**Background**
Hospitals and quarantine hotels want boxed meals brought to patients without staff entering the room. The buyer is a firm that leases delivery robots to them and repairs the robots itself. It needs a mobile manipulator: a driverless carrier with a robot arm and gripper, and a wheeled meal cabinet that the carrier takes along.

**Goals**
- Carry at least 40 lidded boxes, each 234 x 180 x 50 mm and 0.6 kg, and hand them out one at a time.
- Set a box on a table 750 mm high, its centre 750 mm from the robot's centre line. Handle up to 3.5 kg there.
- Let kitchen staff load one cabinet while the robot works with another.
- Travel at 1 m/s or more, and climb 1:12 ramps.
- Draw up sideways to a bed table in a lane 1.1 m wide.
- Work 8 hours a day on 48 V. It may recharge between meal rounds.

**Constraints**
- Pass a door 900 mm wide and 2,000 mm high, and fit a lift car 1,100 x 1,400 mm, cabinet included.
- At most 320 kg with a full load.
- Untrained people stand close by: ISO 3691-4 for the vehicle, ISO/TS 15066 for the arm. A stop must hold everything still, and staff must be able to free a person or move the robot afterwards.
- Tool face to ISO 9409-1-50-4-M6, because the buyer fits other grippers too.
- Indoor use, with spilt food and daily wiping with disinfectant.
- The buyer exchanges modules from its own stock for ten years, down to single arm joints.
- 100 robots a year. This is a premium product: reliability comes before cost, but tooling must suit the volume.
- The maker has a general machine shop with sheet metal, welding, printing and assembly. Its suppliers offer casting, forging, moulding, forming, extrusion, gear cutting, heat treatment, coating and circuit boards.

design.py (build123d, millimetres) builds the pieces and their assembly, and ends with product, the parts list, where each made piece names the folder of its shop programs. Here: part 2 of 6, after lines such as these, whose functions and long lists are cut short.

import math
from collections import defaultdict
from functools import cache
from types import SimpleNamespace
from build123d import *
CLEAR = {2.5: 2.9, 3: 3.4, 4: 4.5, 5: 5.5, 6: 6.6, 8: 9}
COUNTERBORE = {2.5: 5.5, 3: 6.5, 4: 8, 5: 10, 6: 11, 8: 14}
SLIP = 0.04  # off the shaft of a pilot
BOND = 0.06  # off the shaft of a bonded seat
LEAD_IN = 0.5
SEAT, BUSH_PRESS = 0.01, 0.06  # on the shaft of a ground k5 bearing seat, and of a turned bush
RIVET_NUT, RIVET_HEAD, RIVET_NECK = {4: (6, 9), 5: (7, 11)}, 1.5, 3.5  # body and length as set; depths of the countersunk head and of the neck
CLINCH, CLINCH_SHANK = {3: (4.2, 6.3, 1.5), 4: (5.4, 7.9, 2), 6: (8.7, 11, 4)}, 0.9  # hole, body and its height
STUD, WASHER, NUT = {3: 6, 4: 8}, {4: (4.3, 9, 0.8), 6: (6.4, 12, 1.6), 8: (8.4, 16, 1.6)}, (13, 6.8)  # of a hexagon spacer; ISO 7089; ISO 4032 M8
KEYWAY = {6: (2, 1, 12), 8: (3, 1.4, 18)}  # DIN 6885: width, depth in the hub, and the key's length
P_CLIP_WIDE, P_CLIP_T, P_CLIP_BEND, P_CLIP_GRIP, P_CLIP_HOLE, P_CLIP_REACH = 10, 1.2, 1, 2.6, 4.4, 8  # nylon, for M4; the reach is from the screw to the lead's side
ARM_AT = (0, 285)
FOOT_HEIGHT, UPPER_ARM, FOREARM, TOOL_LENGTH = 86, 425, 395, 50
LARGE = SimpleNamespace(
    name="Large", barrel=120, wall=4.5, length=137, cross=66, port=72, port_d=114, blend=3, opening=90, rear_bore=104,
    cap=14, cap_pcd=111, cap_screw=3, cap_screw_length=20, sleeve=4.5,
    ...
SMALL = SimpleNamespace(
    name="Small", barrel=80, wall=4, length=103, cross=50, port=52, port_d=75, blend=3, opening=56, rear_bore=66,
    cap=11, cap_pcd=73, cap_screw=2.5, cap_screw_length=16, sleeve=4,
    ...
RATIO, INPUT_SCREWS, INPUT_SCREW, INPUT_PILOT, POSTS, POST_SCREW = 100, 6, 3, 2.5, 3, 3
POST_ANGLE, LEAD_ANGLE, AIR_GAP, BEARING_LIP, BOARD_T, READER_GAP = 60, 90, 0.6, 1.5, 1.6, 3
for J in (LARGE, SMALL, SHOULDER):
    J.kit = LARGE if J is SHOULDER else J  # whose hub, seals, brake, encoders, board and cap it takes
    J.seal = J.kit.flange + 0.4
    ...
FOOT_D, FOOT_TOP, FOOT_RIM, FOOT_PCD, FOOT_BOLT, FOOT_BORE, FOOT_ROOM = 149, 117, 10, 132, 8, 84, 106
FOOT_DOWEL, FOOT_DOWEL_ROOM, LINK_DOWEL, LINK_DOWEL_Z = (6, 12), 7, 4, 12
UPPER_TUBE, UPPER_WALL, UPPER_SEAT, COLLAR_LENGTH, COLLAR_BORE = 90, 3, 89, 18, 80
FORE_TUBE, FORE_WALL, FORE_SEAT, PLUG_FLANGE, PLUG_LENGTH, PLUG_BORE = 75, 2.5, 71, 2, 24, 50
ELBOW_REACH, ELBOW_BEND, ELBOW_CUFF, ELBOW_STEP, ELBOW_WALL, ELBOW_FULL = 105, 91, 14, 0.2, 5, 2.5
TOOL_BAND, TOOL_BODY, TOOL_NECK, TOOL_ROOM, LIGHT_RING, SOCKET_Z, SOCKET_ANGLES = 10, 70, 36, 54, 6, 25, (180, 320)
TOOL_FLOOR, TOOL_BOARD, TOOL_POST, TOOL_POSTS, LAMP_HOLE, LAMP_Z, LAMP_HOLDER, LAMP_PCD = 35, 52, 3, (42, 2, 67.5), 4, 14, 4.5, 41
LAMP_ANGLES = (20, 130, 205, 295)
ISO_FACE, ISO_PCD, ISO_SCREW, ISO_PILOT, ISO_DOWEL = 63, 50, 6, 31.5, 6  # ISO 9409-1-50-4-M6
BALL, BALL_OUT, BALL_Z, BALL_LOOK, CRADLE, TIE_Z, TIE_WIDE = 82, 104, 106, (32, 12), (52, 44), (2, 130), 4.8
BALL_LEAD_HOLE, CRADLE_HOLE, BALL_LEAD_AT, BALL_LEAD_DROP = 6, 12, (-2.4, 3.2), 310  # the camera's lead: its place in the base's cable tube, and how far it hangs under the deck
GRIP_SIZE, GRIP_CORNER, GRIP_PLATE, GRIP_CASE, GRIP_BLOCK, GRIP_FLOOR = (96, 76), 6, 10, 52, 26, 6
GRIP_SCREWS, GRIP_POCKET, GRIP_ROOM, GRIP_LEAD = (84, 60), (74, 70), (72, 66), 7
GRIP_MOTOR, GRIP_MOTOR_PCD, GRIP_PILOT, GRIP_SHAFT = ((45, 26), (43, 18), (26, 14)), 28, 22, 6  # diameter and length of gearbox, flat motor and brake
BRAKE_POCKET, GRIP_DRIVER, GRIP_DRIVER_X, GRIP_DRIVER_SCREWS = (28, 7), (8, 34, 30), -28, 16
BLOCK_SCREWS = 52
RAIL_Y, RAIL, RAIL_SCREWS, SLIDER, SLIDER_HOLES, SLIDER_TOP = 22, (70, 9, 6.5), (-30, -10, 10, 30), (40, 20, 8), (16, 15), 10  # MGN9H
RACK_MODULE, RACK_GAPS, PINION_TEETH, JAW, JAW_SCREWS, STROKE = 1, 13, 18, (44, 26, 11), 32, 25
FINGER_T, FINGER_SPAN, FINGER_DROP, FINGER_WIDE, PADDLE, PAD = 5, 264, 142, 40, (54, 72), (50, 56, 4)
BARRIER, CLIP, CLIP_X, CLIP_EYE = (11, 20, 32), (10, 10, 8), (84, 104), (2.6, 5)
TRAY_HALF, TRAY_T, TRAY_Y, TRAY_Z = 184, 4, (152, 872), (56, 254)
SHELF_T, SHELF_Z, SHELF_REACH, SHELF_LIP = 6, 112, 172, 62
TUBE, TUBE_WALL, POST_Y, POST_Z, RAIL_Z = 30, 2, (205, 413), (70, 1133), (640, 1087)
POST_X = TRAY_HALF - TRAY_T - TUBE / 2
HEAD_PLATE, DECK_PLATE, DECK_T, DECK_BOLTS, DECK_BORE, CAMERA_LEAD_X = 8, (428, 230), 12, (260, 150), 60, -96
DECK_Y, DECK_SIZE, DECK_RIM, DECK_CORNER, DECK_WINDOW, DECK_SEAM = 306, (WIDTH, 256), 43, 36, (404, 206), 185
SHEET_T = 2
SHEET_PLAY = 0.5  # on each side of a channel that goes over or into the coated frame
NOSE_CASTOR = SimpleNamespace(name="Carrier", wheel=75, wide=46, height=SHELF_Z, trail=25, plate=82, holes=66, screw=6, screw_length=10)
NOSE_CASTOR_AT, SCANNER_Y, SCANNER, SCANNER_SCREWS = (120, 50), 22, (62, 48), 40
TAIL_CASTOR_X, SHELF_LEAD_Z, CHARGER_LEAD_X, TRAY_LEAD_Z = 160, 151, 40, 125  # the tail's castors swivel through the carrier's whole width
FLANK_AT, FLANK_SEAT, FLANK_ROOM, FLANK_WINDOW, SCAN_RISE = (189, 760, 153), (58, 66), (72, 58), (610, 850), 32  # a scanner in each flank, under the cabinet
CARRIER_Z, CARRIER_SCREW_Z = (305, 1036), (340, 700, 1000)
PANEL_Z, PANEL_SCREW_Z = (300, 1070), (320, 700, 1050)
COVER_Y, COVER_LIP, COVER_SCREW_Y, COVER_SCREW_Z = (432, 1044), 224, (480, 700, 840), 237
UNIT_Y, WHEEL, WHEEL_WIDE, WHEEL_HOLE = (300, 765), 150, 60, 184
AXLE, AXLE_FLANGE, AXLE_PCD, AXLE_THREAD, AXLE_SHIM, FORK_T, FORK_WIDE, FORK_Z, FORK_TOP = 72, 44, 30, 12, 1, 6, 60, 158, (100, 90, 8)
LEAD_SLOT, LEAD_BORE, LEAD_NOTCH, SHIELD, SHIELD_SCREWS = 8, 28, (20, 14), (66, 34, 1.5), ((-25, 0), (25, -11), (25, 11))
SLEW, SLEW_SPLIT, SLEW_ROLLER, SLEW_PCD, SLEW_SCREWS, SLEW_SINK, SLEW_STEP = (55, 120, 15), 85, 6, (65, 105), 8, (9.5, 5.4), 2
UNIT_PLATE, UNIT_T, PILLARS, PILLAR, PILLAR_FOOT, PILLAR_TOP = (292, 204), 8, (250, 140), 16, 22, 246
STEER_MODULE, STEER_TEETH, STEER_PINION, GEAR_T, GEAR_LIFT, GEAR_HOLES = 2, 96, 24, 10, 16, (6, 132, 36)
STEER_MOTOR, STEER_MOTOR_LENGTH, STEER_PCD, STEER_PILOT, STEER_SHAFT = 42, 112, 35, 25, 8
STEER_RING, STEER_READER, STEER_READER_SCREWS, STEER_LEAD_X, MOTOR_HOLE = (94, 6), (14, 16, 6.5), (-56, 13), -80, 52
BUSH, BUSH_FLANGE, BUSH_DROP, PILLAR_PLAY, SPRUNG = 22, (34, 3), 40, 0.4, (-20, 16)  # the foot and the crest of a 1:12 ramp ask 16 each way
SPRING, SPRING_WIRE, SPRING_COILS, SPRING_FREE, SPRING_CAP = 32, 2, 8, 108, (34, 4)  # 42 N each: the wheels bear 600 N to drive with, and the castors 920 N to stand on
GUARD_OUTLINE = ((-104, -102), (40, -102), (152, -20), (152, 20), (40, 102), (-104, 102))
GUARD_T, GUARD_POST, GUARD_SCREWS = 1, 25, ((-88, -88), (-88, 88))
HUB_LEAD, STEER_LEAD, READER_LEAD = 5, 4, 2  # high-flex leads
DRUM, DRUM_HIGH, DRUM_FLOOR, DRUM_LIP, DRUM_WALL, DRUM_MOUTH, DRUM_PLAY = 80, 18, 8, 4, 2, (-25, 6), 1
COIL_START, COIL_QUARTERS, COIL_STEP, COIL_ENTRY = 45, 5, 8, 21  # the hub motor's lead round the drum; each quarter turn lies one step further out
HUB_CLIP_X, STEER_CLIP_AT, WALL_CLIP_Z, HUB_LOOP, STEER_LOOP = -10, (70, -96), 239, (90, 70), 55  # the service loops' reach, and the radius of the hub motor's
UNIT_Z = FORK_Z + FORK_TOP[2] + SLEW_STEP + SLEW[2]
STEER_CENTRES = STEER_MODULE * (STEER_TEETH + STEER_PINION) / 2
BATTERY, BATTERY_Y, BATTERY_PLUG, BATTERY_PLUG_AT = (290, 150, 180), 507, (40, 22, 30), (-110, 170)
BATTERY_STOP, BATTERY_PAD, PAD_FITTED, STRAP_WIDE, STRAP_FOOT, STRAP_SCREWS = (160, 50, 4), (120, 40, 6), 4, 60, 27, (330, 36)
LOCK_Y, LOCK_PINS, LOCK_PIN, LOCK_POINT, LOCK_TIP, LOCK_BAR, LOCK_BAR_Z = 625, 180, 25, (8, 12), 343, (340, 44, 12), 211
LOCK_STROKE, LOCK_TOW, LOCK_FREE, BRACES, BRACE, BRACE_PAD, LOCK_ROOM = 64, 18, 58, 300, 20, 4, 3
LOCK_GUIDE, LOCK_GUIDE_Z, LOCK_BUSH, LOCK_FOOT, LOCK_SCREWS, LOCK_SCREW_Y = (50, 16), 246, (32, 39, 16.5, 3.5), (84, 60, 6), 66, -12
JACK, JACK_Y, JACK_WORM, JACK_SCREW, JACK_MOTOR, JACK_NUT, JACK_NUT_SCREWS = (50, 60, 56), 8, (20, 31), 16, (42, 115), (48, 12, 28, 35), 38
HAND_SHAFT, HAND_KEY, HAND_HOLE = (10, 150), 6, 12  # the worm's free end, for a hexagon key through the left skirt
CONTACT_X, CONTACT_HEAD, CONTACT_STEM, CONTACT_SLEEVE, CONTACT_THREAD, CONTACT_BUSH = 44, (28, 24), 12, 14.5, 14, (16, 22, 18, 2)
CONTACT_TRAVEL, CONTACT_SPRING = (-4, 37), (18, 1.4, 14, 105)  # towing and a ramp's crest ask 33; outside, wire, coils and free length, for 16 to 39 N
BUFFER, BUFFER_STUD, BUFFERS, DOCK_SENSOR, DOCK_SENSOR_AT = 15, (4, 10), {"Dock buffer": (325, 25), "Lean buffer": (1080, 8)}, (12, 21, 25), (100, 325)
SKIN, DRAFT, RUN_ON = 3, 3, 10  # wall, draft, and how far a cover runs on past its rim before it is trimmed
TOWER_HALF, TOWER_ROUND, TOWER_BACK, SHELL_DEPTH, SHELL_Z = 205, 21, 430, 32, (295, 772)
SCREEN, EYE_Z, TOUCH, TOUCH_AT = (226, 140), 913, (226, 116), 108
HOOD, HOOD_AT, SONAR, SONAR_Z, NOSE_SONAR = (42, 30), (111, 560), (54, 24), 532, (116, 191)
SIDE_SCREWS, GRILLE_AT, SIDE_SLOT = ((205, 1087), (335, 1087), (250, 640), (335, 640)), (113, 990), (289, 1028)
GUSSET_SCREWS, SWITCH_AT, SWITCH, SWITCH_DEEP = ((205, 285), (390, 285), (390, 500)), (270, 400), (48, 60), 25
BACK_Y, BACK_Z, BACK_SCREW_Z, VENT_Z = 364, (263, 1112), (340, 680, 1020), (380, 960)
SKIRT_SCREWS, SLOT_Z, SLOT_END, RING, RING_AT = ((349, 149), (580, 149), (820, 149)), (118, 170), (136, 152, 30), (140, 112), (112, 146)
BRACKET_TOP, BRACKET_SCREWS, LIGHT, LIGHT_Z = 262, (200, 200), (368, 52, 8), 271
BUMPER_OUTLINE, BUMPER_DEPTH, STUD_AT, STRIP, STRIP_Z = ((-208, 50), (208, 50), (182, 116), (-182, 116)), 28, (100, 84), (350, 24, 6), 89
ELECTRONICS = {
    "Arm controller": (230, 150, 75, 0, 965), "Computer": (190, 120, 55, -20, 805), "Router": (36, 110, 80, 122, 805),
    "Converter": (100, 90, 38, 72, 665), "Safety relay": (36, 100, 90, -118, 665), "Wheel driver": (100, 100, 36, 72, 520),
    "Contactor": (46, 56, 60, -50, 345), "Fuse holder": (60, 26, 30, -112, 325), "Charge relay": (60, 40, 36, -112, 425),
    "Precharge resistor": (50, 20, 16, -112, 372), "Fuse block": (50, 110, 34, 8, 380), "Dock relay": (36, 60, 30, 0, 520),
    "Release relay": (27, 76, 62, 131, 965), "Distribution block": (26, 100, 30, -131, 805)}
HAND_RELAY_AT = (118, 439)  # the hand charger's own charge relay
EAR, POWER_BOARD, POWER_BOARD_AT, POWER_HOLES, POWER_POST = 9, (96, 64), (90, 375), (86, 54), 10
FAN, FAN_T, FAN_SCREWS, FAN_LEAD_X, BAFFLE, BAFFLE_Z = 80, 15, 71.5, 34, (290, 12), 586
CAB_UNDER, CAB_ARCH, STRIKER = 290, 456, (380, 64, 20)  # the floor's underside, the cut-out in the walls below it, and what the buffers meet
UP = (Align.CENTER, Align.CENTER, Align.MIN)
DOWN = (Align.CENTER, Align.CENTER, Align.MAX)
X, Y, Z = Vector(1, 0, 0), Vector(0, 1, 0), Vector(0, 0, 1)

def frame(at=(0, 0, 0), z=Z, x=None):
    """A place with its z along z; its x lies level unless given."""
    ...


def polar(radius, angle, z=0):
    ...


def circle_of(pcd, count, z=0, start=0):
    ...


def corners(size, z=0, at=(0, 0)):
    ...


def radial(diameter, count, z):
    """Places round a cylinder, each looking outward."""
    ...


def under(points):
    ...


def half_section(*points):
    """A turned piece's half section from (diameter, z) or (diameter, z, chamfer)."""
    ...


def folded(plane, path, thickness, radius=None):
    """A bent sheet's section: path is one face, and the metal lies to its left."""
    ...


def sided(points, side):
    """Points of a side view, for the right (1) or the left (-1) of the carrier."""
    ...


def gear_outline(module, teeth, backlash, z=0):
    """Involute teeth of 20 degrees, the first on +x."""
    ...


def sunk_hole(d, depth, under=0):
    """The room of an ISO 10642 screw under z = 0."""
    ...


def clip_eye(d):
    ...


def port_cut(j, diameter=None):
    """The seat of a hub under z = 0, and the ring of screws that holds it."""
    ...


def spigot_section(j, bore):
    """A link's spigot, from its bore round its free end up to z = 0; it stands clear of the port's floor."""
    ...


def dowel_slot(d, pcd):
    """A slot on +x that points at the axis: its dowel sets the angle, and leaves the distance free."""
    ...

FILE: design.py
def make_arm_foot():
    with BuildPart() as foot:
        revolve(half_section((FOOT_ROOM, 0, LEAD_IN), (FOOT_D, 0, LEAD_IN), (FOOT_D, FOOT_RIM), (FOOT_TOP, FOOT_HEIGHT - 14), (FOOT_TOP, FOOT_HEIGHT),
                             (FOOT_BORE, FOOT_HEIGHT), (FOOT_BORE, FOOT_HEIGHT - 18), (FOOT_ROOM, FOOT_HEIGHT - 26)), Axis.Z)
        with Locations((0, 0, FOOT_HEIGHT)):
            add(port_cut(LARGE, FOOT_TOP), mode=Mode.SUBTRACT)
        with BuildSketch(Plane.XY.offset(FOOT_RIM)):  # scallops for the bolts
            with PolarLocations(FOOT_PCD / 2 + 10, 4, start_angle=45):
                SlotCenterToCenter(20, COUNTERBORE[FOOT_BOLT] + 0.5)
        extrude(amount=FOOT_HEIGHT, mode=Mode.SUBTRACT)
        with Locations(*circle_of(FOOT_PCD, 4, FOOT_RIM, 45)):
            Hole(CLEAR[FOOT_BOLT] / 2, FOOT_RIM)
        with Locations(frame((-FOOT_PCD / 2, 0, 0), -Z)):  # one dowel places the foot, the other clocks it
            Hole(FOOT_DOWEL[0] / 2, FOOT_DOWEL_ROOM)
        extrude(dowel_slot(FOOT_DOWEL[0], FOOT_PCD), amount=FOOT_DOWEL_ROOM, mode=Mode.SUBTRACT)
    return foot.part


def link_dowels(diameter, *heights):
    """Two dowels across each bonded seat; they set the link's twist, and back up the bond."""
    return [spot for z in heights for spot in radial(diameter, 2, z)]


def make_upper_arm_collar():
    j = LARGE
    with BuildPart() as collar:
        revolve(half_section(*spigot_section(j, COLLAR_BORE), (j.port_d, 0), (j.port_d, 5), (UPPER_TUBE + 4, COLLAR_LENGTH),
                             (UPPER_SEAT, COLLAR_LENGTH, LEAD_IN), (UPPER_SEAT, 0), (COLLAR_BORE, 0)), Axis.Z)
        with Locations(*radial(j.hub, j.hub_screws, -j.hub_screw_z)):
            Hole(j.hub_screw / 2, (j.hub - COLLAR_BORE) / 2 + 1)
        with Locations(*link_dowels(j.port_d, LINK_DOWEL_Z)):
            Hole(LINK_DOWEL / 2, j.port_d / 4)
    return collar.part


def make_upper_arm_tube():
    length, bore, seat, step = UPPER_ARM - 2 * LARGE.port, UPPER_TUBE - 2 * UPPER_WALL, UPPER_SEAT - 2 * BOND, COLLAR_LENGTH + 0.2
    with BuildPart() as tube:
        revolve(half_section((bore, 0), (seat, 0, LEAD_IN), (seat, step), (UPPER_TUBE, step), (UPPER_TUBE, length - step), (seat, length - step), (seat, length, LEAD_IN), (bore, length)), Axis.Z)
        with Locations(*link_dowels(UPPER_TUBE, LINK_DOWEL_Z, length - LINK_DOWEL_Z)):
            Hole(LINK_DOWEL / 2, 2 * UPPER_WALL)
    return tube.part


def make_forearm_plug():
    j, seat = SMALL, FORE_SEAT - 2 * BOND
    with BuildPart() as plug:
        revolve(half_section(*spigot_section(j, PLUG_BORE), (FORE_TUBE, 0), (FORE_TUBE, PLUG_FLANGE), (seat, PLUG_FLANGE), (seat, PLUG_LENGTH, LEAD_IN),
                             (seat - 7, PLUG_LENGTH), (seat - 7, 8), (PLUG_BORE, 2)), Axis.Z)
        with Locations(*radial(j.hub, j.hub_screws, -j.hub_screw_z)):
            Hole(j.hub_screw / 2, (j.hub - PLUG_BORE) / 2 + 1)
        with Locations(*link_dowels(FORE_TUBE, LINK_DOWEL_Z)):
            Hole(LINK_DOWEL / 2, FORE_TUBE / 4)
    return plug.part


def make_forearm_tube():
    """It lies between the flanges of its plugs."""
    length, bore, step = FOREARM - ELBOW_REACH - SMALL.port, FORE_TUBE - 2 * FORE_WALL, PLUG_LENGTH + 1
    with BuildPart() as tube:
        revolve(half_section((FORE_SEAT, PLUG_FLANGE, 0.3), (FORE_TUBE, PLUG_FLANGE), (FORE_TUBE, length - PLUG_FLANGE), (FORE_SEAT, length - PLUG_FLANGE, 0.3),
                             (FORE_SEAT, length - step), (bore, length - step), (bore, step), (FORE_SEAT, step)), Axis.Z)
        with Locations(*link_dowels(FORE_TUBE, LINK_DOWEL_Z, length - LINK_DOWEL_Z)):
            Hole(LINK_DOWEL / 2, 2 * FORE_WALL)
    return tube.part


TOOL_BOARD_Z = TOOL_POST + BOARD_T - TOOL_FLOOR
ELBOW_PORT = frame((0, LARGE.port, 0), Y, X)
ELBOW_END = frame((ELBOW_REACH, 0, 0), X, Y)


def elbow_section(angle):
    """Plane and diameter of the elbow at this much of its quarter turn, between the throat and the back."""
    big, small, top = LARGE.port_d / 2, SMALL.port_d / 2, LARGE.port - ELBOW_CUFF
    c, s = math.cos(math.radians(angle)), math.sin(math.radians(angle))
    full = (abs(c) ** ELBOW_FULL + s ** ELBOW_FULL) ** (-1 / ELBOW_FULL)
    throat = Vector(ELBOW_BEND - (ELBOW_BEND - big) * c, top - (top - small) * s)
    back = Vector(ELBOW_BEND - (ELBOW_BEND + big) * c * full, top - (top + small) * s * full)
    return Plane((throat + back) / 2, throat - back, (throat - back).cross(Z)), (throat - back).length


def elbow_body(wall=0, stock=0):
    """The elbow's outside, or with a wall its inside; stock lengthens both cuffs."""
    with BuildPart() as body:
        add(Solid.make_loft([Wire.make_circle(diameter / 2 - (wall or ELBOW_STEP), plane) for plane, diameter in map(elbow_section, range(0, 91, 15))]))
        for end, j, cuff in ((ELBOW_PORT, LARGE, ELBOW_CUFF), (ELBOW_END, SMALL, ELBOW_REACH - ELBOW_BEND)):
            with BuildSketch(Plane(end).offset(-cuff)):
                Circle((j.opening if wall else j.port_d) / 2)
            extrude(amount=cuff + stock)
    return body.part


def make_elbow():
    with BuildPart() as elbow:
        add(elbow_body())
        add(elbow_body(ELBOW_WALL), mode=Mode.SUBTRACT)
        for end, j in ((ELBOW_PORT, LARGE), (ELBOW_END, SMALL)):
            with Locations(end):
                add(port_cut(j), mode=Mode.SUBTRACT)
    return elbow.part


def tool_posts(z):
    return circle_of(*TOOL_POSTS[:2], z, TOOL_POSTS[2])


def make_tool_flange():
    j = SMALL
    with BuildPart() as flange:
        revolve(half_section((0, 6 - TOOL_LENGTH), (ISO_PILOT, 6 - TOOL_LENGTH), (ISO_PILOT, -TOOL_LENGTH, LEAD_IN), (ISO_FACE, -TOOL_LENGTH, LEAD_IN), (ISO_FACE, -TOOL_NECK),
                             (TOOL_BODY, -TOOL_NECK, 1), (TOOL_BODY, -TOOL_BAND), (j.port_d, -TOOL_BAND), (j.port_d, 0), (TOOL_ROOM, 0), (TOOL_ROOM, -TOOL_FLOOR), (0, -TOOL_FLOOR)), Axis.Z)
        add(port_cut(j), mode=Mode.SUBTRACT)
        with Locations(*[frame(p, -Z) for p in circle_of(ISO_PCD, 4, -TOOL_LENGTH, 45)]):
            Hole(ISO_SCREW / 2, 10)
        with Locations(frame((ISO_PCD / 2, 0, -TOOL_LENGTH), -Z)):
            Hole(ISO_DOWEL / 2, 7)
        with Locations(*[frame(polar(TOOL_BODY / 2, a, -SOCKET_Z), polar(1, a)) for a in SOCKET_ANGLES]):
            Hole(6, 10)  # M12 x 1
        with Locations(*[frame(polar(TOOL_BODY / 2, a, -LAMP_Z), polar(1, a)) for a in LAMP_ANGLES]):
            Hole(LAMP_HOLE / 2, 10)  # the tool board lights the ring through these
        with Locations(*tool_posts(-TOOL_FLOOR)):
            Hole(POST_SCREW / 2, STUD[POST_SCREW] + 1)
    return flange.part


def make_tool_board():
    """It stands on short posts over the flange's floor, with its sockets toward the open end."""
    with BuildPart() as board:
        Cylinder(TOOL_BOARD / 2, BOARD_T, align=UP)
        with Locations(*tool_posts(0)):
            Hole(1.6)
    return board.part


def make_ring_lamp():
    """It stands on the tool board and looks along +x."""
    eye = -LAMP_Z - TOOL_BOARD_Z
    with BuildPart() as lamp:
        Box(LAMP_HOLDER, LAMP_HOLDER, eye + LAMP_HOLDER / 2, align=UP)
        with Locations(frame((LAMP_HOLDER / 2, 0, eye), X)):
            Cylinder(1.5, 2, align=UP)
    return lamp.part


def make_light_ring():
    with BuildPart() as ring:
        Cylinder(SMALL.port_d / 2 + 0.5, LIGHT_RING, align=UP)
        Hole(TOOL_BODY / 2 + 0.1)
    return ring.part


def make_tool_connector():
    with BuildPart() as plug:
        revolve(half_section((0, -7), (12, -7, LEAD_IN), (12, 0), (15, 0), (15, 11), (13.5, 11), (13.5, 28), (8, 38), (0, 38)), Axis.Z)
    return plug.part


def make_camera_cradle():
    """Stands on z = 0 and lies against the shoulder's barrel, whose axis is z."""
    with BuildPart() as cradle:
        with BuildSketch():
            with Locations((-LARGE.barrel / 2 - 4, 0)):
                RectangleRounded(26, CRADLE[0], 4)
            Circle(LARGE.barrel / 2, mode=Mode.SUBTRACT)
        extrude(amount=CRADLE[1])
        with Locations((-BALL_OUT, 0, CRADLE[1] / 2)):
            Sphere(BALL / 2 + 0.05, mode=Mode.SUBTRACT)
        with Locations(frame((-LARGE.barrel / 2, 0, CRADLE[1] / 2), -X)):  # round the lead's grommet
            Hole(CRADLE_HOLE / 2)
    return cradle.part


def make_ball_camera():
    with BuildPart() as ball:
        Sphere(BALL / 2)
        split(bisect_by=Plane.XY.offset(BALL / 2 - 5), keep=Keep.BOTTOM)
    return ball.part


def make_ball_camera_lens():
    with BuildPart() as lens:
        revolve(half_section((0, BALL / 2 - 5), (36, BALL / 2 - 5), (30, BALL / 2 - 2), (14, BALL / 2 - 1), (12, BALL / 2 - 2.5), (0, BALL / 2 - 2)), Axis.Z)
    return lens.part


def make_cable_tie():
    with BuildPart() as tie:
        Cylinder(LARGE.barrel / 2 + 1.2, TIE_WIDE, align=UP)
        with Locations((0, LARGE.barrel / 2 + 3, 0)):
            Box(7, 6, TIE_WIDE, align=UP)
        Hole(LARGE.barrel / 2)
    return tie.part


# ---------------------------------------------------------------- gripper
BLOCK_Z = -GRIP_PLATE - GRIP_CASE
RAIL_SEAT = BLOCK_Z - GRIP_FLOOR
JAW_Z = RAIL_SEAT - SLIDER_TOP
RACK_Y = RACK_MODULE * PINION_TEETH / 2
FINGER_X = FINGER_SPAN / 2 - STROKE / 2  # from the jaw's middle
GRIP_WALL = (GRIP_SIZE[0] - 2 - GRIP_ROOM[0]) // 2
GRIP_LEAD_AT = frame((1 - GRIP_SIZE[0] / 2, 0, GRIP_CASE / 3), -X)
DRIVER_FEET = [Vector(GRIP_DRIVER_X, way * GRIP_DRIVER_SCREWS / 2) for way in (-1, 1)]
BLOCK_FRONT = [frame((way * BLOCK_SCREWS / 2, -GRIP_SIZE[1] / 2, -GRIP_FLOOR / 2), -Y) for way in (-1, 1)]


def make_gripper_plate():
    with BuildPart() as plate:
        with BuildSketch():
            RectangleRounded(*GRIP_SIZE, GRIP_CORNER)
        extrude(amount=-GRIP_PLATE)
        Cylinder((ISO_PILOT - SLIP) / 2, 3, align=UP)
        with Locations(frame((0, 0, -GRIP_PLATE), -Z)):
            Hole(BRAKE_POCKET[0] / 2, BRAKE_POCKET[1])  # for the motor's brake
        with Locations(*[frame(p, -Z) for p in circle_of(ISO_PCD, 4, -GRIP_PLATE, 45)]):
            CounterBoreHole(CLEAR[ISO_SCREW] / 2, COUNTERBORE[ISO_SCREW] / 2, 6)
        extrude(dowel_slot(ISO_DOWEL, ISO_PCD), amount=-GRIP_PLATE, mode=Mode.SUBTRACT)  # the pilot centres the plate, the flange's dowel clocks it
        with Locations(*corners(GRIP_SCREWS)):
            Hole(CLEAR[4] / 2)
    return plate.part


def make_gripper_case():
    with BuildPart() as case:
        with BuildSketch():
            RectangleRounded(GRIP_SIZE[0] - 2, GRIP_SIZE[1] - 2, GRIP_CORNER - 1)
            RectangleRounded(*GRIP_ROOM, 10, mode=Mode.SUBTRACT)
        extrude(amount=GRIP_CASE)
        with Locations(*corners(GRIP_SCREWS, GRIP_CASE), *[frame(p, -Z) for p in corners(GRIP_SCREWS)]):
            Hole(2, 10)
        with Locations(GRIP_LEAD_AT):
            Hole(GRIP_LEAD / 2, GRIP_WALL + 1)
    return case.part


def make_gripper_block():
    with BuildPart() as block:
        with BuildSketch():
            RectangleRounded(*GRIP_SIZE, GRIP_CORNER)
        extrude(amount=-GRIP_BLOCK)
        with BuildSketch(Plane.XY.offset(-GRIP_FLOOR)):
            RectangleRounded(*GRIP_POCKET, 4.5)
        extrude(amount=-GRIP_BLOCK, mode=Mode.SUBTRACT)
        Hole(GRIP_PILOT / 2)
        with Locations(*circle_of(GRIP_MOTOR_PCD, 2), *DRIVER_FEET):
            Hole(CLEAR[3] / 2)
        with Locations(*BLOCK_FRONT):
            Hole(1.5, 8)  # spare fixing threads, shut by screws
        with Locations(*[(x, side * RAIL_Y) for x in RAIL_SCREWS for side in (-1, 1)]):
            Hole(1.5)
        with Locations(*[frame(p, -Z) for p in corners(GRIP_SCREWS, -GRIP_BLOCK)]):
            CounterBoreHole(CLEAR[4] / 2, COUNTERBORE[4] / 2, GRIP_BLOCK - 17)
    return block.part


def make_gear_motor(diameter, length, pcd, screws, screw, pilot, shaft):
    """The face lies on z = 0, the body under it."""
    with BuildPart() as motor:
        revolve(half_section((0, -length), (diameter - 2, -length, 1), (diameter - 2, -length / 2), (diameter, -length / 2), (diameter, 0), (pilot - SLIP, 0),
                             (pilot - SLIP, 2), (shaft + 0.2, 2), (shaft + 0.2, -12), (0, -12)), Axis.Z)
        with Locations(*circle_of(pcd, screws)):
            Hole(screw / 2, 2 * screw)
    return motor.part


def make_gripper_motor():
    """The face lies on z = 0; gearbox, motor and brake follow under it."""
    with BuildPart() as motor:
        Cylinder((GRIP_PILOT - SLIP) / 2, 2, align=UP)
        for diameter, length in GRIP_MOTOR:
            with BuildSketch(motor.faces().sort_by(Axis.Z)[0]):
                Circle(diameter / 2)
            extrude(amount=length)
        with Locations((0, 0, 2)):
            Hole(GRIP_SHAFT / 2 + 0.1, 14)
        with Locations(*circle_of(GRIP_MOTOR_PCD, 2)):
            Hole(1.5, 6)
    return motor.part


def make_gripper_driver():
    with BuildPart() as driver:
        with Locations((GRIP_DRIVER_X, 0)):
            Box(*GRIP_DRIVER, align=UP)
        with Locations(*under(DRIVER_FEET)):
            Hole(1.5, 6)
    return driver.part


def key_top(diameter):
    return diameter / 2 + KEYWAY[diameter][1] - 0.2


def make_gear_motor_shaft(diameter, length):
    """With its key on +x."""
    wide, _, long = KEYWAY[diameter]
    with BuildPart() as shaft:
        with Locations((0, 0, -11.8)):
            Cylinder((diameter - 0.02) / 2, length + 11.8, align=UP)
        with BuildSketch(Plane.YZ):
            with Locations((0, length - 4 - long / 2)):
                SlotOverall(long, wide - 0.02, rotation=90)
        extrude(amount=key_top(diameter))
    return shaft.part


def make_pinion(module, teeth, wide, hub, hub_length, bore, screw):
    """The hub stands on z = 0, the teeth above it."""
    with BuildPart() as pinion:
        Cylinder(hub / 2, hub_length, align=UP)
        extrude(gear_outline(module, teeth, 0.06 * module, hub_length), amount=wide)
        Hole(bore / 2)
        Box(bore / 2 + KEYWAY[bore][1], KEYWAY[bore][0], hub_length + wide, align=(Align.MIN, Align.CENTER, Align.MIN), mode=Mode.SUBTRACT)
        with Locations(frame((hub / 2, 0, hub_length / 2), X)):  # the set screw bears on the key
            Hole(screw / 2, hub / 2)
    return pinion.part


def make_grip_pinion():
    return make_pinion(RACK_MODULE, PINION_TEETH, 10, 14, 7, GRIP_SHAFT, 3)


def make_gripper_rail():
    with BuildPart() as rail:
        Box(*RAIL, align=DOWN)
        with Locations(*[(0, side * RAIL[1] / 2, -4.5) for side in (-1, 1)]):
            Box(RAIL[0], 1.6, 1.6, mode=Mode.SUBTRACT)
        with Locations(*[frame((x, 0, -RAIL[2]), -Z) for x in RAIL_SCREWS]):
            CounterBoreHole(1.75, 3, 3.5)
    return rail.part


def make_gripper_slider():
    with BuildPart() as slider:
        with Locations((0, 0, -SLIDER_TOP)):
            Box(*SLIDER, align=UP)
        Box(SLIDER[0], RAIL[1] + 0.1, RAIL[2] + 0.1, align=DOWN, mode=Mode.SUBTRACT)
        with Locations(*[(0, side * RAIL[1] / 2, -4.5) for side in (-1, 1)]):
            Box(SLIDER[0], 1.5, 1.5)
        with Locations(*[frame(p, -Z) for p in corners(SLIDER_HOLES, -SLIDER_TOP)]):
            Hole(1.5, 3)
    return slider.part


def make_gripper_jaw():
    """A rack with its pitch line at y = RACK_Y; it hangs under z = 0."""
    pitch, lean = math.pi * RACK_MODULE, math.tan(math.radians(20))
    gap = lambda rise: pitch / 4 + 0.03 - rise * lean
    with BuildPart() as jaw:
        with Locations((0, RACK_Y - RACK_MODULE, 0)):
            Box(*JAW, align=(Align.CENTER, Align.MIN, Align.MAX))
        with BuildSketch():
            with Locations(*[(k * pitch, RACK_Y) for k in range(-(RACK_GAPS // 2), RACK_GAPS // 2 + 1)]):
                Polygon((-gap(-1.1), -1.1), (gap(-1.1), -1.1), (gap(1.25), 1.25), (-gap(1.25), 1.25), align=None)
        extrude(amount=-JAW[2], mode=Mode.SUBTRACT)
        with Locations(*[frame(p, -Z) for p in corners(SLIDER_HOLES, -JAW[2], (0, RAIL_Y))]):
            CounterBoreHole(CLEAR[3] / 2, COUNTERBORE[3] / 2, 3.5)
        with Locations(*[(side * JAW_SCREWS / 2, RAIL_Y) for side in (-1, 1)]):
            Hole(2)
    return jaw.part

def make_finger():
    half, paddle, root = FINGER_WIDE / 2, PADDLE[0] / 2, -JAW[0] / 2
    outside, shoulder = FINGER_X + FINGER_T, PADDLE[1] - FINGER_DROP
    with BuildPart() as finger:
        extrude(folded(Plane.XZ, [(outside, -FINGER_DROP), (outside, 0), (root, 0)], FINGER_T, 1.5 * FINGER_T), amount=40, both=True)
        plan = ((root, 2), (48, 2), (76, -half), (FINGER_X - 2, -half), (FINGER_X - 2, -40), (outside + 9, -40), (outside + 9, 40),
                (FINGER_X - 2, 40), (FINGER_X - 2, half), (88, half), (60, GRIP_SIZE[1] / 2), (root, GRIP_SIZE[1] / 2))
        with BuildSketch():
            Polygon(*plan, align=None)
        extrude(amount=-FINGER_DROP, mode=Mode.INTERSECT)
        with BuildSketch(Plane.YZ.offset(FINGER_X - 3)):
            for side in (-1, 1):
                Polygon(*sided(((half, 1), (half, shoulder + 10), (paddle, shoulder), (paddle, 6 - FINGER_DROP), (paddle - 6, -FINGER_DROP), (50, -FINGER_DROP), (50, 1)), side), align=None)
        extrude(amount=10, mode=Mode.SUBTRACT)
        with Locations(*[(side * JAW_SCREWS / 2, RAIL_Y) for side in (-1, 1)]):
            Hole(CLEAR[4] / 2)
        with Locations(frame((outside, 0, 12 - FINGER_DROP), X)):
            Hole(3, FINGER_T)  # the light barrier looks through here
    return finger.part


def make_finger_pad():
    with BuildPart() as pad:
        with BuildSketch():
            RectangleRounded(PAD[0], PAD[1], 4)
        extrude(amount=PAD[2])
    return pad.part


def make_cable_clip():
    with BuildPart() as clip:
        Box(*CLIP, align=UP)
        fillet(clip.edges().filter_by(Axis.X).group_by(Axis.Z)[-1], 3)
        with Locations(frame((0, 0, CLIP_EYE[1]), X)):
            Hole(CLIP_EYE[0] / 2)
    return clip.part


def make_light_barrier():
    with BuildPart() as barrier:
        Box(BARRIER[1], BARRIER[2], BARRIER[0], align=UP)
        fillet(barrier.edges().filter_by(Axis.Z), 2)
    return barrier.part


# ---------------------------------------------------------------- carrier frame
FLOOR_Z = TRAY_Z[0] + TRAY_T
SHELF_TOP = SHELF_Z + SHELF_T
LIP_Y = TRAY_Y[0] - SHELF_REACH
FRAME_HALF = POST_X + TUBE / 2
PANEL_HALF, PANEL_Y = POST_X - TUBE / 2 - SHEET_PLAY, POST_Y[1] - TUBE / 2 - SHEET_T
BACK_NUT_Z = (*BACK_SCREW_Z, *[z for z, _ in BUFFERS.values()])
GUIDE_SCREWS = [(LOCK_Y + dy, LOCK_GUIDE_Z - LOCK_GUIDE[1] / 2) for dy in (-15, 15)]
HAND_SHAFT_AT = (LOCK_Y + JACK_WORM[0], FLOOR_Z + JACK_WORM[1])


def on_side(side, x, points):
    """Places that look out of the right (1) or left (-1) side, from (y, z)."""
    return [frame((side * x, y, z), X * side) for y, z in points]


def on_front(y, points, way=-1):
    """Places that look forward (-1) or back (1), from (x, z)."""
    return [frame((x, y, z), Y * way) for x, z in points]


def pair(x, z):
    return [(-x, z), (x, z)]


def tray_nuts(z):
    """Where the battery's strap and the lock's actuator are screwed down."""
    return [*corners(STRAP_SCREWS, z, (0, BATTERY_Y)), *[Vector(x, y, z) for x, y in pair(LOCK_SCREWS / 2, LOCK_Y + LOCK_SCREW_Y)]]


def make_chassis_tray():
    with BuildPart() as tray:
        path = [(-TRAY_HALF, TRAY_Z[1]), (-TRAY_HALF, TRAY_Z[0]), (TRAY_HALF, TRAY_Z[0]), (TRAY_HALF, TRAY_Z[1])]
        extrude(folded(Plane.XZ.offset(-TRAY_Y[1]), path, TRAY_T), amount=TRAY_Y[1] - TRAY_Y[0], dir=-Y)
        for y in UNIT_Y:
            with BuildSketch(Plane.XY.offset(FLOOR_Z)):  # the wheel and its steering motor sink through the floor
                with Locations((0, y)):
                    Circle(WHEEL_HOLE / 2)
                with Locations((STEER_CENTRES / 2, y)):
                    SlotCenterToCenter(STEER_CENTRES, MOTOR_HOLE)
            extrude(amount=-TRAY_T, mode=Mode.SUBTRACT)
            with Locations(*corners(PILLARS, FLOOR_Z, (0, y))):
                Hole(CLEAR[8] / 2, TRAY_T)
        with Locations(*tray_nuts(FLOOR_Z)):
            Hole(CLINCH[6][0] / 2, TRAY_T)
        for side in (-1, 1):
            with Locations(*on_side(side, TRAY_HALF, [*SKIRT_SCREWS, *[(y, COVER_SCREW_Z) for y in COVER_SCREW_Y]])):
                Hole(2, TRAY_T)
            with Locations(*on_side(side, TRAY_HALF, GUIDE_SCREWS)):
                Hole(CLEAR[6] / 2, TRAY_T)
        with BuildSketch(Plane.YZ):  # the flank scanners stand in these
            with Locations((FLANK_AT[1], FLANK_AT[2] - TRAY_T)):
                RectangleRounded(*FLANK_ROOM, 2, align=(Align.CENTER, Align.MIN))
        extrude(amount=TRAY_HALF, both=True, mode=Mode.SUBTRACT)
        with Locations(*on_side(-1, TRAY_HALF, [HAND_SHAFT_AT])):
            Hole(HAND_HOLE / 2, TRAY_T)
    return tray.part


def make_scanner_seat():
    with BuildPart() as seat:
        add(make_block(*FLANK_SEAT[::-1], TRAY_T, 8))
        with Locations(*pair(SCANNER_SCREWS / 2, 0)):
            Hole(CLEAR[4] / 2)
    return seat.part


def shelf_leads(tail):
    """Where leads pass a shelf's wall and its lip."""
    return [*on_front(TRAY_Y[0], [(x, SHELF_LEAD_Z) for x in (0, CHARGER_LEAD_X)[:1 + tail]], 1), *on_front(LIP_Y, [(0, STUD_AT[1])])]


def shelf_castors(tail):
    return pair(TAIL_CASTOR_X if tail else NOSE_CASTOR_AT[0], NOSE_CASTOR_AT[1])


def wall_clips(y):
    """Where the hub motor's lead and the two steering leads are clipped to the wall ahead of a wheel unit."""
    return [frame((x, y, WALL_CLIP_Z), Y, Z) for x in (HUB_CLIP_X, STEER_CLIP_AT[0])]


def make_castor_shelf(tail=False):
    with BuildPart() as shelf:
        path = [(LIP_Y + SHELF_T, SHELF_LIP), (LIP_Y + SHELF_T, SHELF_Z), (TRAY_Y[0], SHELF_Z), (TRAY_Y[0], TRAY_Z[1])]
        extrude(folded(Plane.YZ, path, SHELF_T), amount=TRAY_HALF, both=True)
        if tail:  # wings for the wider track
            with Locations((0, NOSE_CASTOR_AT[1], SHELF_Z)):
                add(make_block(2 * TAIL_CASTOR_X + NOSE_CASTOR.plate + 8, NOSE_CASTOR.plate + 8, SHELF_T, 8))
        else:
            with Locations(*wall_clips(TRAY_Y[0])):
                Hole(2, SHELF_T)
        for at in shelf_castors(tail):
            with Locations(*corners((NOSE_CASTOR.holes,) * 2, SHELF_TOP, at)):
                Hole(NOSE_CASTOR.screw / 2, SHELF_T)
        with Locations(*[(x, y, SHELF_TOP) for x, y in pair(SCANNER_SCREWS / 2, SCANNER_Y)]):
            Hole(CLEAR[4] / 2, SHELF_T)
        with Locations(*on_front(LIP_Y, pair(STUD_AT[0] / 2, STUD_AT[1])), *on_front(TRAY_Y[0], pair(BRACKET_SCREWS[0] / 2, BRACKET_SCREWS[1]), 1)):
            Hole(CLEAR[4] / 2, SHELF_T)
        with Locations(*shelf_leads(tail)):
            Hole(8, SHELF_T)
    return shelf.part


def box_section(wide, high, wall=TUBE_WALL, plane=Plane.XY):
    with BuildSketch(plane) as section:
        RectangleRounded(wide, high, 2 * wall)
        RectangleRounded(wide - 2 * wall, high - 2 * wall, wall, mode=Mode.SUBTRACT)
    return section.sketch


def make_tube(wide, high, length, holes=(), d=4):
    """A sawn length along z; holes are (way, z), in one wall, for countersunk rivet nuts."""
    with BuildPart() as tube:
        extrude(box_section(wide, high), amount=length)
        for way, z in holes:
            with Locations(frame((way.X * wide / 2, way.Y * high / 2, z), way)):
                CounterSinkHole(RIVET_NUT[d][0] / 2, RIVET_NUT[d][0] / 2 + RIVET_HEAD, TUBE_WALL, 90)
    return tube.part


def make_front_post():
    return make_tube(TUBE, TUBE, POST_Z[1] - POST_Z[0], [(X, z - POST_Z[0]) for z in (*CARRIER_SCREW_Z, GUSSET_SCREWS[0][1], SIDE_SCREWS[0][1])])


def make_rear_post():
    return make_tube(TUBE, TUBE, POST_Z[1] - POST_Z[0], [*[(way, z - POST_Z[0]) for z in PANEL_SCREW_Z for way in (X, -X)], *[(Y, z - POST_Z[0]) for z in BACK_NUT_Z]])


def make_side_rail():
    start = POST_Y[0] + TUBE / 2
    return make_tube(TUBE, TUBE, POST_Y[1] - POST_Y[0] - TUBE, [(X, y - start) for y, _ in SIDE_SCREWS[2:]])


def make_frame_head():
    middle = sum(POST_Y) / 2 - DECK_Y
    with BuildPart() as head:
        with BuildSketch():
            with Locations((0, middle)):
                RectangleRounded(2 * FRAME_HALF + 20, POST_Y[1] - POST_Y[0] + TUBE, 4)
            with Locations((0, ARM_AT[1] - DECK_Y)):
                RectangleRounded(220, 120, 20, mode=Mode.SUBTRACT)
        extrude(amount=HEAD_PLATE)
        with Locations(*corners(DECK_BOLTS)):
            Hole(4)
    return head.part


def make_deck_plate():
    with BuildPart() as deck:
        with BuildSketch():
            RectangleRounded(*DECK_PLATE, DECK_CORNER - 10)
        extrude(amount=-DECK_T)
        with Locations(*corners(DECK_BOLTS)):
            add(sunk_hole(8, DECK_T), mode=Mode.SUBTRACT)
        with Locations((0, ARM_AT[1] - DECK_Y)):
            Hole(DECK_BORE / 2)
            with Locations(*circle_of(FOOT_PCD, 2)):
                Hole(FOOT_DOWEL[0] / 2)
            with Locations(*circle_of(FOOT_PCD, 4, 0, 45)):
                Hole(FOOT_BOLT / 2)
            with Locations((CAMERA_LEAD_X, 0)):
                Hole(6)  # the shoulder camera's lead
    return deck.part


def make_front_carrier():
    half, back = FRAME_HALF + SHEET_T, POST_Y[0] + TUBE / 2
    with BuildPart() as carrier:
        extrude(folded(Plane.XY.offset(CARRIER_Z[0]), [(-half, back), (-half, SKIN), (half, SKIN), (half, back)], SHEET_T), amount=CARRIER_Z[1] - CARRIER_Z[0], dir=Z)
        with BuildSketch(Plane.XZ):
            with Locations((0, EYE_Z - SCREEN[1] / 2 - 15)):
                RectangleRounded(SCREEN[0] + 30, 300, 10, align=(Align.CENTER, Align.MIN))
            with Locations((0, HOOD_AT[1] - 20)):
                RectangleRounded(2 * HOOD_AT[0] + 70, 110, 10)
        extrude(amount=-10, mode=Mode.SUBTRACT)
        with BuildSketch(Plane.YZ):
            with Locations(*[(GRILLE_AT[0] - 8, z) for z in (GRILLE_AT[1] - 110, 510)]):
                RectangleRounded(130, 280, 20)
        extrude(amount=half, both=True, mode=Mode.SUBTRACT)
        for side in (-1, 1):
            with Locations(*on_side(side, half, [(POST_Y[0], z) for z in CARRIER_SCREW_Z])):
                Hole(CLEAR[4] / 2, SHEET_T)
    return carrier.part


def electronics_at(name):
    """Where the copies of a bought unit stand on the panel, as (x, z)."""
    *_, x, z = ELECTRONICS[name]
    return {"Wheel driver": pair(x, z), "Release relay": pair(x, z), "Converter": [(x - 110, z), (x + 15, z)], "Contactor": [(x, z), (x, z + 76)],
            "Charge relay": [(x, z), HAND_RELAY_AT]}.get(name, [(x, z)])


def ears(name):
    return [(0, way * (ELECTRONICS[name][1] + EAR) / 2) for way in (-1, 1)]


def make_electronics_panel():
    with BuildPart() as panel:
        path = [(-PANEL_HALF, TUBE - 2), (-PANEL_HALF, 0), (PANEL_HALF, 0), (PANEL_HALF, TUBE - 2)]
        extrude(folded(Plane.XY.offset(PANEL_Z[0]), path, SHEET_T), amount=PANEL_Z[1] - PANEL_Z[0], dir=Z)
        with Locations(*on_side(1, PANEL_HALF, [(POST_Y[1] - PANEL_Y, z) for z in PANEL_SCREW_Z])):
            Hole(CLEAR[4] / 2)
        with Locations(*on_front(0, [(x, z + dz) for name in ELECTRONICS for x, z in electronics_at(name) for _, dz in ears(name)])):
            Hole(CLINCH[4][0] / 2)
        with Locations(*on_front(0, [(p.X, p.Y) for p in corners(POWER_HOLES, 0, POWER_BOARD_AT)])):
            Hole(CLINCH[3][0] / 2)
        with Locations(*on_front(0, [DOCK_SENSOR_AT])):
            Hole(6)  # the dock sensor's lead
    return panel.part


def make_electronics(name):
    wide, high, deep, *_ = ELECTRONICS[name]
    with BuildPart() as unit:
        Box(wide, high, deep, align=UP)
        fillet(unit.edges().filter_by(Axis.Y).group_by(Axis.Z)[-1], 3)
        Box(min(wide, 40), high + 2 * EAR, 2, align=UP)
        with Locations(*ears(name)):
            Hole(CLEAR[4] / 2)
        if wide >= 100:  # cooling ribs
            with Locations((0, 0, deep)):
                with GridLocations(12, 1, wide // 12 - 1, 1):
                    Box(6, high, 10, mode=Mode.SUBTRACT)
    return unit.part


def make_power_board():
    with BuildPart() as board:
        with BuildSketch():
            RectangleRounded(*POWER_BOARD, 3)
        extrude(amount=BOARD_T)
        with Locations(*corners(POWER_HOLES)):
            Hole(1.6)
    return board.part


def make_fan():
    with BuildPart() as fan:
        with BuildSketch():
            RectangleRounded(FAN, FAN, 4)
            Circle(FAN / 2 - 2, mode=Mode.SUBTRACT)
            Circle(FAN / 5)
            with PolarLocations(FAN / 3, 7):
                Rectangle(FAN / 3, 9, rotation=20)
        extrude(amount=FAN_T)
        with Locations(*corners((FAN_SCREWS,) * 2)):
            Hole(2)
    return fan.part


def make_air_baffle():
    """It shuts the gap behind the panel, so that the fan draws its air under the panel and up over the units."""
    deep = TOWER_BACK - SHEET_T - PANEL_Y - SHEET_T
    with BuildPart() as baffle:
        with BuildSketch():
            Rectangle(BAFFLE[0], deep, align=(Align.CENTER, Align.MIN))
            with Locations((FAN_LEAD_X, deep)):
                SlotOverall(36, 6, rotation=90, mode=Mode.SUBTRACT)
        extrude(amount=BAFFLE[1])
    return baffle.part


def make_battery():
    with BuildPart() as battery:
        Box(*BATTERY, align=UP)
        fillet(battery.edges().filter_by(Axis.Y), 5)
        with Locations((BATTERY_PLUG_AT[0], -BATTERY[1] / 2, BATTERY_PLUG_AT[1])):
            Box(*BATTERY_PLUG, align=(Align.CENTER, Align.MAX, Align.MAX))  # the shrouded plug
    return battery.part


def make_battery_stop():
    with BuildPart() as stop:
        with BuildSketch() as plate:
            Rectangle(*BATTERY_STOP[:2], align=(Align.CENTER, Align.MIN))
            fillet(plate.vertices().group_by(Axis.Y)[-1], 8)
        extrude(amount=BATTERY_STOP[2])
    return stop.part


def make_battery_strap():
    half, high = BATTERY[0] / 2 + PAD_FITTED, BATTERY[2] + PAD_FITTED
    with BuildPart() as strap:
        path = [(-half - STRAP_FOOT, 0), (-half, 0), (-half, high), (half, high), (half, 0), (half + STRAP_FOOT, 0)]
        extrude(folded(Plane.XZ, path, SHEET_T), amount=STRAP_WIDE / 2, both=True)
        with Locations(*corners(STRAP_SCREWS, SHEET_T)):
            Hole(CLEAR[6] / 2, SHEET_T)
    return strap.part


# ---------------------------------------------------------------- steered wheel units, z = 0 on the floor
SLEW_Z = FORK_Z + FORK_TOP[2] + SLEW_STEP
FORK_SCREWS, GEAR_SCREWS = (circle_of(SLEW_PCD[0], SLEW_SCREWS // 2, 0, start) for start in (45, 0))  # they take the inner ring's threads in turn
GEAR_Z = UNIT_Z + GEAR_LIFT
SPRING_Z = UNIT_Z + UNIT_T + BUSH_FLANGE[1]
READER_SCREWS = [(STEER_READER_SCREWS[0], way * STEER_READER_SCREWS[1]) for way in (-1, 1)]
GUARD_TOP = UNIT_Z + UNIT_T + GUARD_POST + GUARD_T
UNIT_WALLS = (TRAY_Y[0], LOCK_Y + LOCK_GUIDE[0] / 2)
DRUM_SCREWS = circle_of(SLEW_PCD[0], 2, 0, COIL_START)
COIL = [SLEW_PCD[0] / 2 + clip_eye(HUB_LEAD).X + k * COIL_STEP for k in range(COIL_QUARTERS + 1)]
DRUM_CLIP = Pos(DRUM_SCREWS[0] + Z * (GEAR_Z + GEAR_T + DRUM_FLOOR)) * Rot(Z=COIL_START)
GUARD_CLIP = Rot(Z=COIL_START + 90 * COIL_QUARTERS) * frame((COIL[-1] + clip_eye(HUB_LEAD).X, (COIL_STEP + P_CLIP_WIDE) / 2, GUARD_TOP), Z, -X)
PLATE_CLIP = frame((*STEER_CLIP_AT, UNIT_Z), -Z, -Y)


def make_hub_motor_axle():
    """Along z, with a tapped flange at each end."""
    half = AXLE / 2
    with BuildPart() as axle:
        revolve(half_section((0, -half), (AXLE_FLANGE, -half), (AXLE_FLANGE, 10 - half), (96, 10 - half), (96, half - 10), (AXLE_FLANGE, half - 10), (AXLE_FLANGE, half), (0, half)), Axis.Z)
        for way in (-1, 1):
            with Locations(*[frame(p, Z * way) for p in circle_of(AXLE_PCD, 4, way * half, 45)]):
                Hole(3, AXLE_THREAD)
        with Locations((0, 0, half)):
            Hole(7, 4)  # the lead's outlet
    return axle.part


def make_hub_motor_wheel():
    half, bore = WHEEL_WIDE / 2, AXLE_FLANGE + 0.1
    with BuildPart() as wheel:
        revolve(half_section((bore, -half), (116, -half), (116, 3 - half), (WHEEL, 3 - half, 4), (WHEEL, half - 3, 4), (116, half - 3), (116, half), (bore, half),
                             (bore, half - 3.8), (97, half - 3.8), (97, 3.8 - half), (bore, 3.8 - half)), Axis.Z)
    return wheel.part


def make_fork_leg():
    """The axle is at the origin; the motor's lead comes up the slot with it."""
    with BuildPart() as leg:
        with BuildSketch():
            Circle(FORK_WIDE / 2)
            Rectangle(FORK_WIDE, FORK_Z - WHEEL / 2, align=(Align.CENTER, Align.MIN))
            with Locations((0, FORK_Z - WHEEL / 2)):
                RectangleRounded(LEAD_NOTCH[0], 2 * LEAD_NOTCH[1], 3, mode=Mode.SUBTRACT)  # the lead's plug passes here
            Rectangle(LEAD_SLOT, FORK_WIDE, align=(Align.CENTER, Align.MAX), mode=Mode.SUBTRACT)
        extrude(amount=FORK_T)
        with Locations(*circle_of(AXLE_PCD, 4, 0, 45)):
            Hole(CLEAR[6] / 2)
        Hole(5)
    return leg.part


def make_axle_shim():
    """It fills the room that the motor needs to go in."""
    with BuildPart() as shim:
        Cylinder(AXLE_FLANGE / 2, AXLE_SHIM, align=UP)
        with Locations(*circle_of(AXLE_PCD, 4, 0, 45)):
            Hole(CLEAR[6] / 2)
    return shim.part


def make_fork_top():
    """The motor's lead lies in its slot."""
    with BuildPart() as top:
        with BuildSketch():
            RectangleRounded(FORK_TOP[0], FORK_TOP[1], 20)
            Circle(LEAD_BORE / 2, mode=Mode.SUBTRACT)
            Rectangle(FORK_TOP[0], LEAD_SLOT, align=(Align.MIN, Align.CENTER), mode=Mode.SUBTRACT)
        extrude(amount=FORK_TOP[2])
        with Locations(*FORK_SCREWS):
            Hole(CLEAR[5] / 2)
        with Locations(*SHIELD_SCREWS):
            Hole(2)
    return top.part


def make_lead_shield():
    """It shuts the fork's slot from below, and keeps the lead off the tyre."""
    with BuildPart() as shield:
        add(make_block(*SHIELD))
        with Locations(*SHIELD_SCREWS):
            Hole(CLEAR[4] / 2)
    return shield.part


def make_fork_spacer():
    """It keeps the fork off the outer ring."""
    with BuildPart() as spacer:
        Cylinder((SLEW_SPLIT - SLEW_ROLLER) / 2, SLEW_STEP, align=UP)
        Hole(SLEW[0] / 2 - 4)
        with Locations(*FORK_SCREWS):
            Hole(CLEAR[5] / 2)
    return spacer.part


def make_slewing_ring(outer):
    """One ring of the crossed roller bearing; the rollers run in the vee between them."""
    top, vee = SLEW[2], SLEW_SPLIT + (0.1 if outer else 0)
    with BuildPart() as ring:
        revolve(half_section((vee, top), (vee, top / 2 + 3), (vee + SLEW_ROLLER, top / 2), (vee, top / 2 - 3), (vee, 0), (SLEW[outer], 0), (SLEW[outer], top)), Axis.Z)
        with Locations(*[frame(p, -Z) for p in circle_of(SLEW_PCD[outer], SLEW_SCREWS)]):
            if outer:
                CounterBoreHole(CLEAR[5] / 2, SLEW_SINK[0] / 2, SLEW_SINK[1])
            else:
                Hole(2.5)
    return ring.part


def make_unit_plate():
    with BuildPart() as plate:
        with BuildSketch():
            RectangleRounded(*UNIT_PLATE, 20)
        extrude(amount=UNIT_T)
        Hole((SLEW_SPLIT + SLEW_ROLLER) / 2)
        with Locations(*circle_of(SLEW_PCD[1], SLEW_SCREWS)):  # the ring's play on these screws sets the gears' mesh
            Hole(2.5)
        with Locations(*GUARD_SCREWS, STEER_CLIP_AT):
            Hole(2)
        with Locations(*corners(PILLARS)):
            Hole(BUSH / 2)
        with Locations(*READER_SCREWS):
            Hole(1.5)
        with Locations((STEER_LEAD_X, 0)):
            Hole(4)
        with Locations((STEER_CENTRES, 0)):
            Hole(STEER_PILOT / 2)
            with Locations(*circle_of(STEER_PCD, 4, UNIT_T, 45)):
                Hole(CLEAR[3] / 2)
    return plate.part


def make_gear_hub():
    outside = SLEW_SPLIT - SLEW_ROLLER
    with BuildPart() as hub:
        revolve(half_section((SLEW[0] - 8, -3, LEAD_IN), (SLEW[0] - SLIP, -3, LEAD_IN), (SLEW[0] - SLIP, 0), (outside, 0, LEAD_IN), (outside, GEAR_LIFT, LEAD_IN), (SLEW[0] - SLIP, GEAR_LIFT),
                             (SLEW[0] - SLIP, GEAR_LIFT + 5, LEAD_IN), (SLEW[0] - 8, GEAR_LIFT + 5, LEAD_IN)), Axis.Z)
        with Locations(*GEAR_SCREWS):
            Hole(CLEAR[5] / 2)
    return hub.part


def make_steering_reader():
    """It stands on the unit plate, 0.5 from the ring on the gear's hub."""
    x, y = STEER_READER_SCREWS
    with BuildPart() as reader:
        with Locations((-STEER_RING[0] / 2 - 0.5, 0)):
            Box(*STEER_READER, align=(Align.MAX, Align.CENTER, Align.MIN))
        with Locations((x, 0)):
            Box(9, 2 * y + 9, 2, align=UP)
        with Locations(*READER_SCREWS):
            Hole(CLEAR[3] / 2)
    return reader.part


def make_steering_gear():
    count, pcd, size = GEAR_HOLES
    with BuildPart() as gear:
        extrude(gear_outline(STEER_MODULE, STEER_TEETH, 0.06 * STEER_MODULE), amount=GEAR_T)
        Hole(SLEW[0] / 2)
        with Locations(*GEAR_SCREWS):
            Hole(CLEAR[5] / 2)
        with Locations(*DRUM_SCREWS):
            Hole(2)
        with Locations(*circle_of(pcd, count)):
            Hole(size / 2)
    return gear.part


def make_steering_pinion():
    return make_pinion(STEER_MODULE, STEER_PINION, GEAR_T + 2, 22, 10, STEER_SHAFT, 4)


def make_gear_guard():
    """A pan over both steering gears; its rim stands on z = 0."""
    high, bend = GUARD_POST + GUARD_T, 2 * GUARD_T
    with BuildPart() as guard:
        with BuildSketch(Plane.XY.offset(GUARD_POST)) as top:
            Polygon(*GUARD_OUTLINE, align=None)
            offset(amount=-bend, kind=Kind.INTERSECTION)
        extrude(amount=GUARD_T)
        for edge in top.sketch_local.edges():
            out = (edge % 0).cross(Z)
            out *= math.copysign(1, out.dot(edge.center()))
            extrude(folded(Plane(edge.center(), out, out.cross(Z)), [(bend, 0), (bend, high), (-3, high)], GUARD_T), amount=edge.length / 2 - 2, both=True)
        with Locations(*GUARD_SCREWS):
            Hole(CLEAR[4] / 2)
        with Locations((GUARD_CLIP.position.X, GUARD_CLIP.position.Y)):
            Hole(CLINCH[4][0] / 2)
        Hole(DRUM / 2 + DRUM_PLAY)
    return guard.part


def make_lead_drum():
    """It turns with the steering gear. The hub motor's lead comes up its bore and out of its mouth, and winds on under its lip."""
    bore, inside, lip, groove = SLEW[0] - 8, DRUM - 2 * DRUM_WALL, DRUM + 2 * DRUM_LIP, DRUM_FLOOR + HUB_LEAD
    with BuildPart() as drum:
        revolve(half_section((bore, 0), (DRUM, 0, LEAD_IN), (DRUM, groove), (lip, groove + DRUM_LIP), (lip, DRUM_HIGH), (inside, DRUM_HIGH),
                             (inside, DRUM_FLOOR), (bore, DRUM_FLOOR, 1)), Axis.Z)
        with Locations(Rot(Z=COIL_START) * Pos(0, DRUM_MOUTH[0], DRUM_FLOOR)):
            Box(DRUM, DRUM_MOUTH[1] - DRUM_MOUTH[0], DRUM_HIGH, align=Align.MIN, mode=Mode.SUBTRACT)
        with Locations(*GEAR_SCREWS):
            Hole(COUNTERBORE[5] / 2)
        with Locations(*DRUM_SCREWS):
            Hole(CLEAR[4] / 2)
    return drum.part


def make_spring_pillar():
    step, top, stem = UNIT_Z - BUSH_DROP + SPRUNG[0] - FLOOR_Z, PILLAR_TOP - FLOOR_Z, PILLAR - PILLAR_PLAY
    with BuildPart() as pillar:
        revolve(half_section((0, 0), (PILLAR_FOOT, 0, LEAD_IN), (PILLAR_FOOT, step, LEAD_IN), (stem, step), (stem, top, 1), (0, top)), Axis.Z)
        with Locations((0, 0, top), frame(z=-Z)):
            Hole(4, 16)
    return pillar.part


def make_guide_bush():
    """It reaches down toward the floor, where the wheel pushes, so that it doesn't cock."""
    top, (flange, flange_t), tail = PILLAR_TOP - SPRUNG[1] - UNIT_Z, BUSH_FLANGE, BUSH - 0.6
    with BuildPart() as bush:
        revolve(half_section((PILLAR, -BUSH_DROP, LEAD_IN), (tail, -BUSH_DROP, LEAD_IN), (tail, -1), (BUSH + BUSH_PRESS, 0), (BUSH + BUSH_PRESS, UNIT_T), (flange, UNIT_T), (flange, UNIT_T + flange_t),
                             (BUSH, UNIT_T + flange_t), (BUSH, top, LEAD_IN), (PILLAR, top, LEAD_IN)), Axis.Z)
    return bush.part


def make_wheel_spring():
    with BuildPart() as spring:
        Cylinder(SPRING / 2, PILLAR_TOP - SPRING_Z, align=UP)
        Hole(SPRING / 2 - SPRING_WIRE)
    return spring.part


def make_spring_cap():
    with BuildPart() as cap:
        Cylinder(SPRING_CAP[0] / 2, SPRING_CAP[1], align=UP)
        Hole(CLEAR[8] / 2)
    return cap.part


# ---------------------------------------------------------------- castors, z = 0 on the mounting face
def make_castor_plate(c):
    with BuildPart() as plate:
        with BuildSketch():
            RectangleRounded(c.plate, c.plate, 8)
        extrude(amount=-3)
        revolve(half_section((0, -3), (24, -3), (24, -11.2), (36, -11.2), (36, -14), (0, -14)), Axis.Z)
        with Locations(*corners((c.holes,) * 2)):
            Hole(CLEAR[c.screw] / 2)
    return plate.part


def make_castor_fork(c):
    axle, half = c.wheel / 2 - c.height, c.wide / 2 + 0.3
    with BuildPart() as fork:
        revolve(half_section((24.1, -3.2), (54, -3.2), (58, -9), (58, -18), (0, -18), (0, -14.2), (36.2, -14.2), (36.2, -11), (24.1, -11)), Axis.Z)
        for side in (-1, 1):
            with BuildSketch(Plane.YZ.offset(side * half)):
                Polygon((-12, -17), (c.trail - 11, axle - 8), (c.trail + 11, axle - 8), (c.trail + 11, axle + 8), (14, -17), align=None)
            extrude(amount=2.5, dir=X * side)
        with Locations(frame((0, c.trail, axle), X)):
            Cylinder(5, c.wide + 8)
        with BuildSketch(Plane((half + 2.5, c.trail, axle), Y, X)):  # the axle bolt's nut and head
            RegularPolygon(NUT[0] / 2, 6, major_radius=False)
        extrude(amount=2)
        with Locations(frame((-half - 2.5, c.trail, axle), -X)):
            Cone(8, 5, 3, align=UP)
    return fork.part


def make_castor_wheel(c):
    half = c.wide / 2
    with BuildPart() as wheel:
        revolve(half_section((10.1, -half), (c.wheel, -half, 3), (c.wheel, -4, 2), (c.wheel - 20, -4), (c.wheel - 20, 4), (c.wheel, 4, 2), (c.wheel, half, 3), (10.1, half)), Axis.Z)
    return wheel.part


# ---------------------------------------------------------------- cabinet lock
LOCK_BAR_TOP = LOCK_BAR_Z + LOCK_BAR[2]

LOCK_PASSES = ((BRACE + LOCK_ROOM, pair(BRACES / 2, 0)), (CONTACT_HEAD[0] + LOCK_ROOM, [(CONTACT_X, 0)]))  # holes in the guide and the deck
NUT_SCREWS = pair(JACK_NUT_SCREWS / 2, 0)
GUIDE_PASSES = (*LOCK_PASSES, (COUNTERBORE[5] + 3, NUT_SCREWS))
CONTACT_SEAT = LOCK_BAR_TOP + CONTACT_BUSH[3]  # of its spring
CONTACT_FITTED = CAB_UNDER - CONTACT_HEAD[1] - CONTACT_SEAT
CONTACT_NUT_Z = LOCK_BAR_TOP - CONTACT_BUSH[2] - CONTACT_TRAVEL[1]
CONTACT_END = CONTACT_NUT_Z + 4 - CONTACT_THREAD


def make_lock_actuator():
    """A worm jack with its screw upright; the motor lies on one end of the worm, and the other end takes a key."""
    with BuildPart() as jack:
        with Locations((0, JACK_Y)):
            Box(*LOCK_FOOT, align=UP)
            Box(*JACK, align=UP)
        Cylinder(JACK_SCREW / 2, LOCK_BAR_Z - FLOOR_Z + LOCK_STROKE - LOCK_FREE, align=UP)
        for side, (d, length) in ((1, JACK_MOTOR), (-1, HAND_SHAFT)):
            with Locations(*on_side(side, JACK[0] / 2, [JACK_WORM])):
                Cylinder(d / 2, length, align=UP)
        with BuildSketch(jack.faces().sort_by(Axis.X)[0]):
            RegularPolygon(HAND_KEY / 2, 6, major_radius=False)
        extrude(amount=-8, mode=Mode.SUBTRACT)
        with Locations(*pair(LOCK_SCREWS / 2, LOCK_SCREW_Y)):
            Hole(CLEAR[6] / 2)
    return jack.part
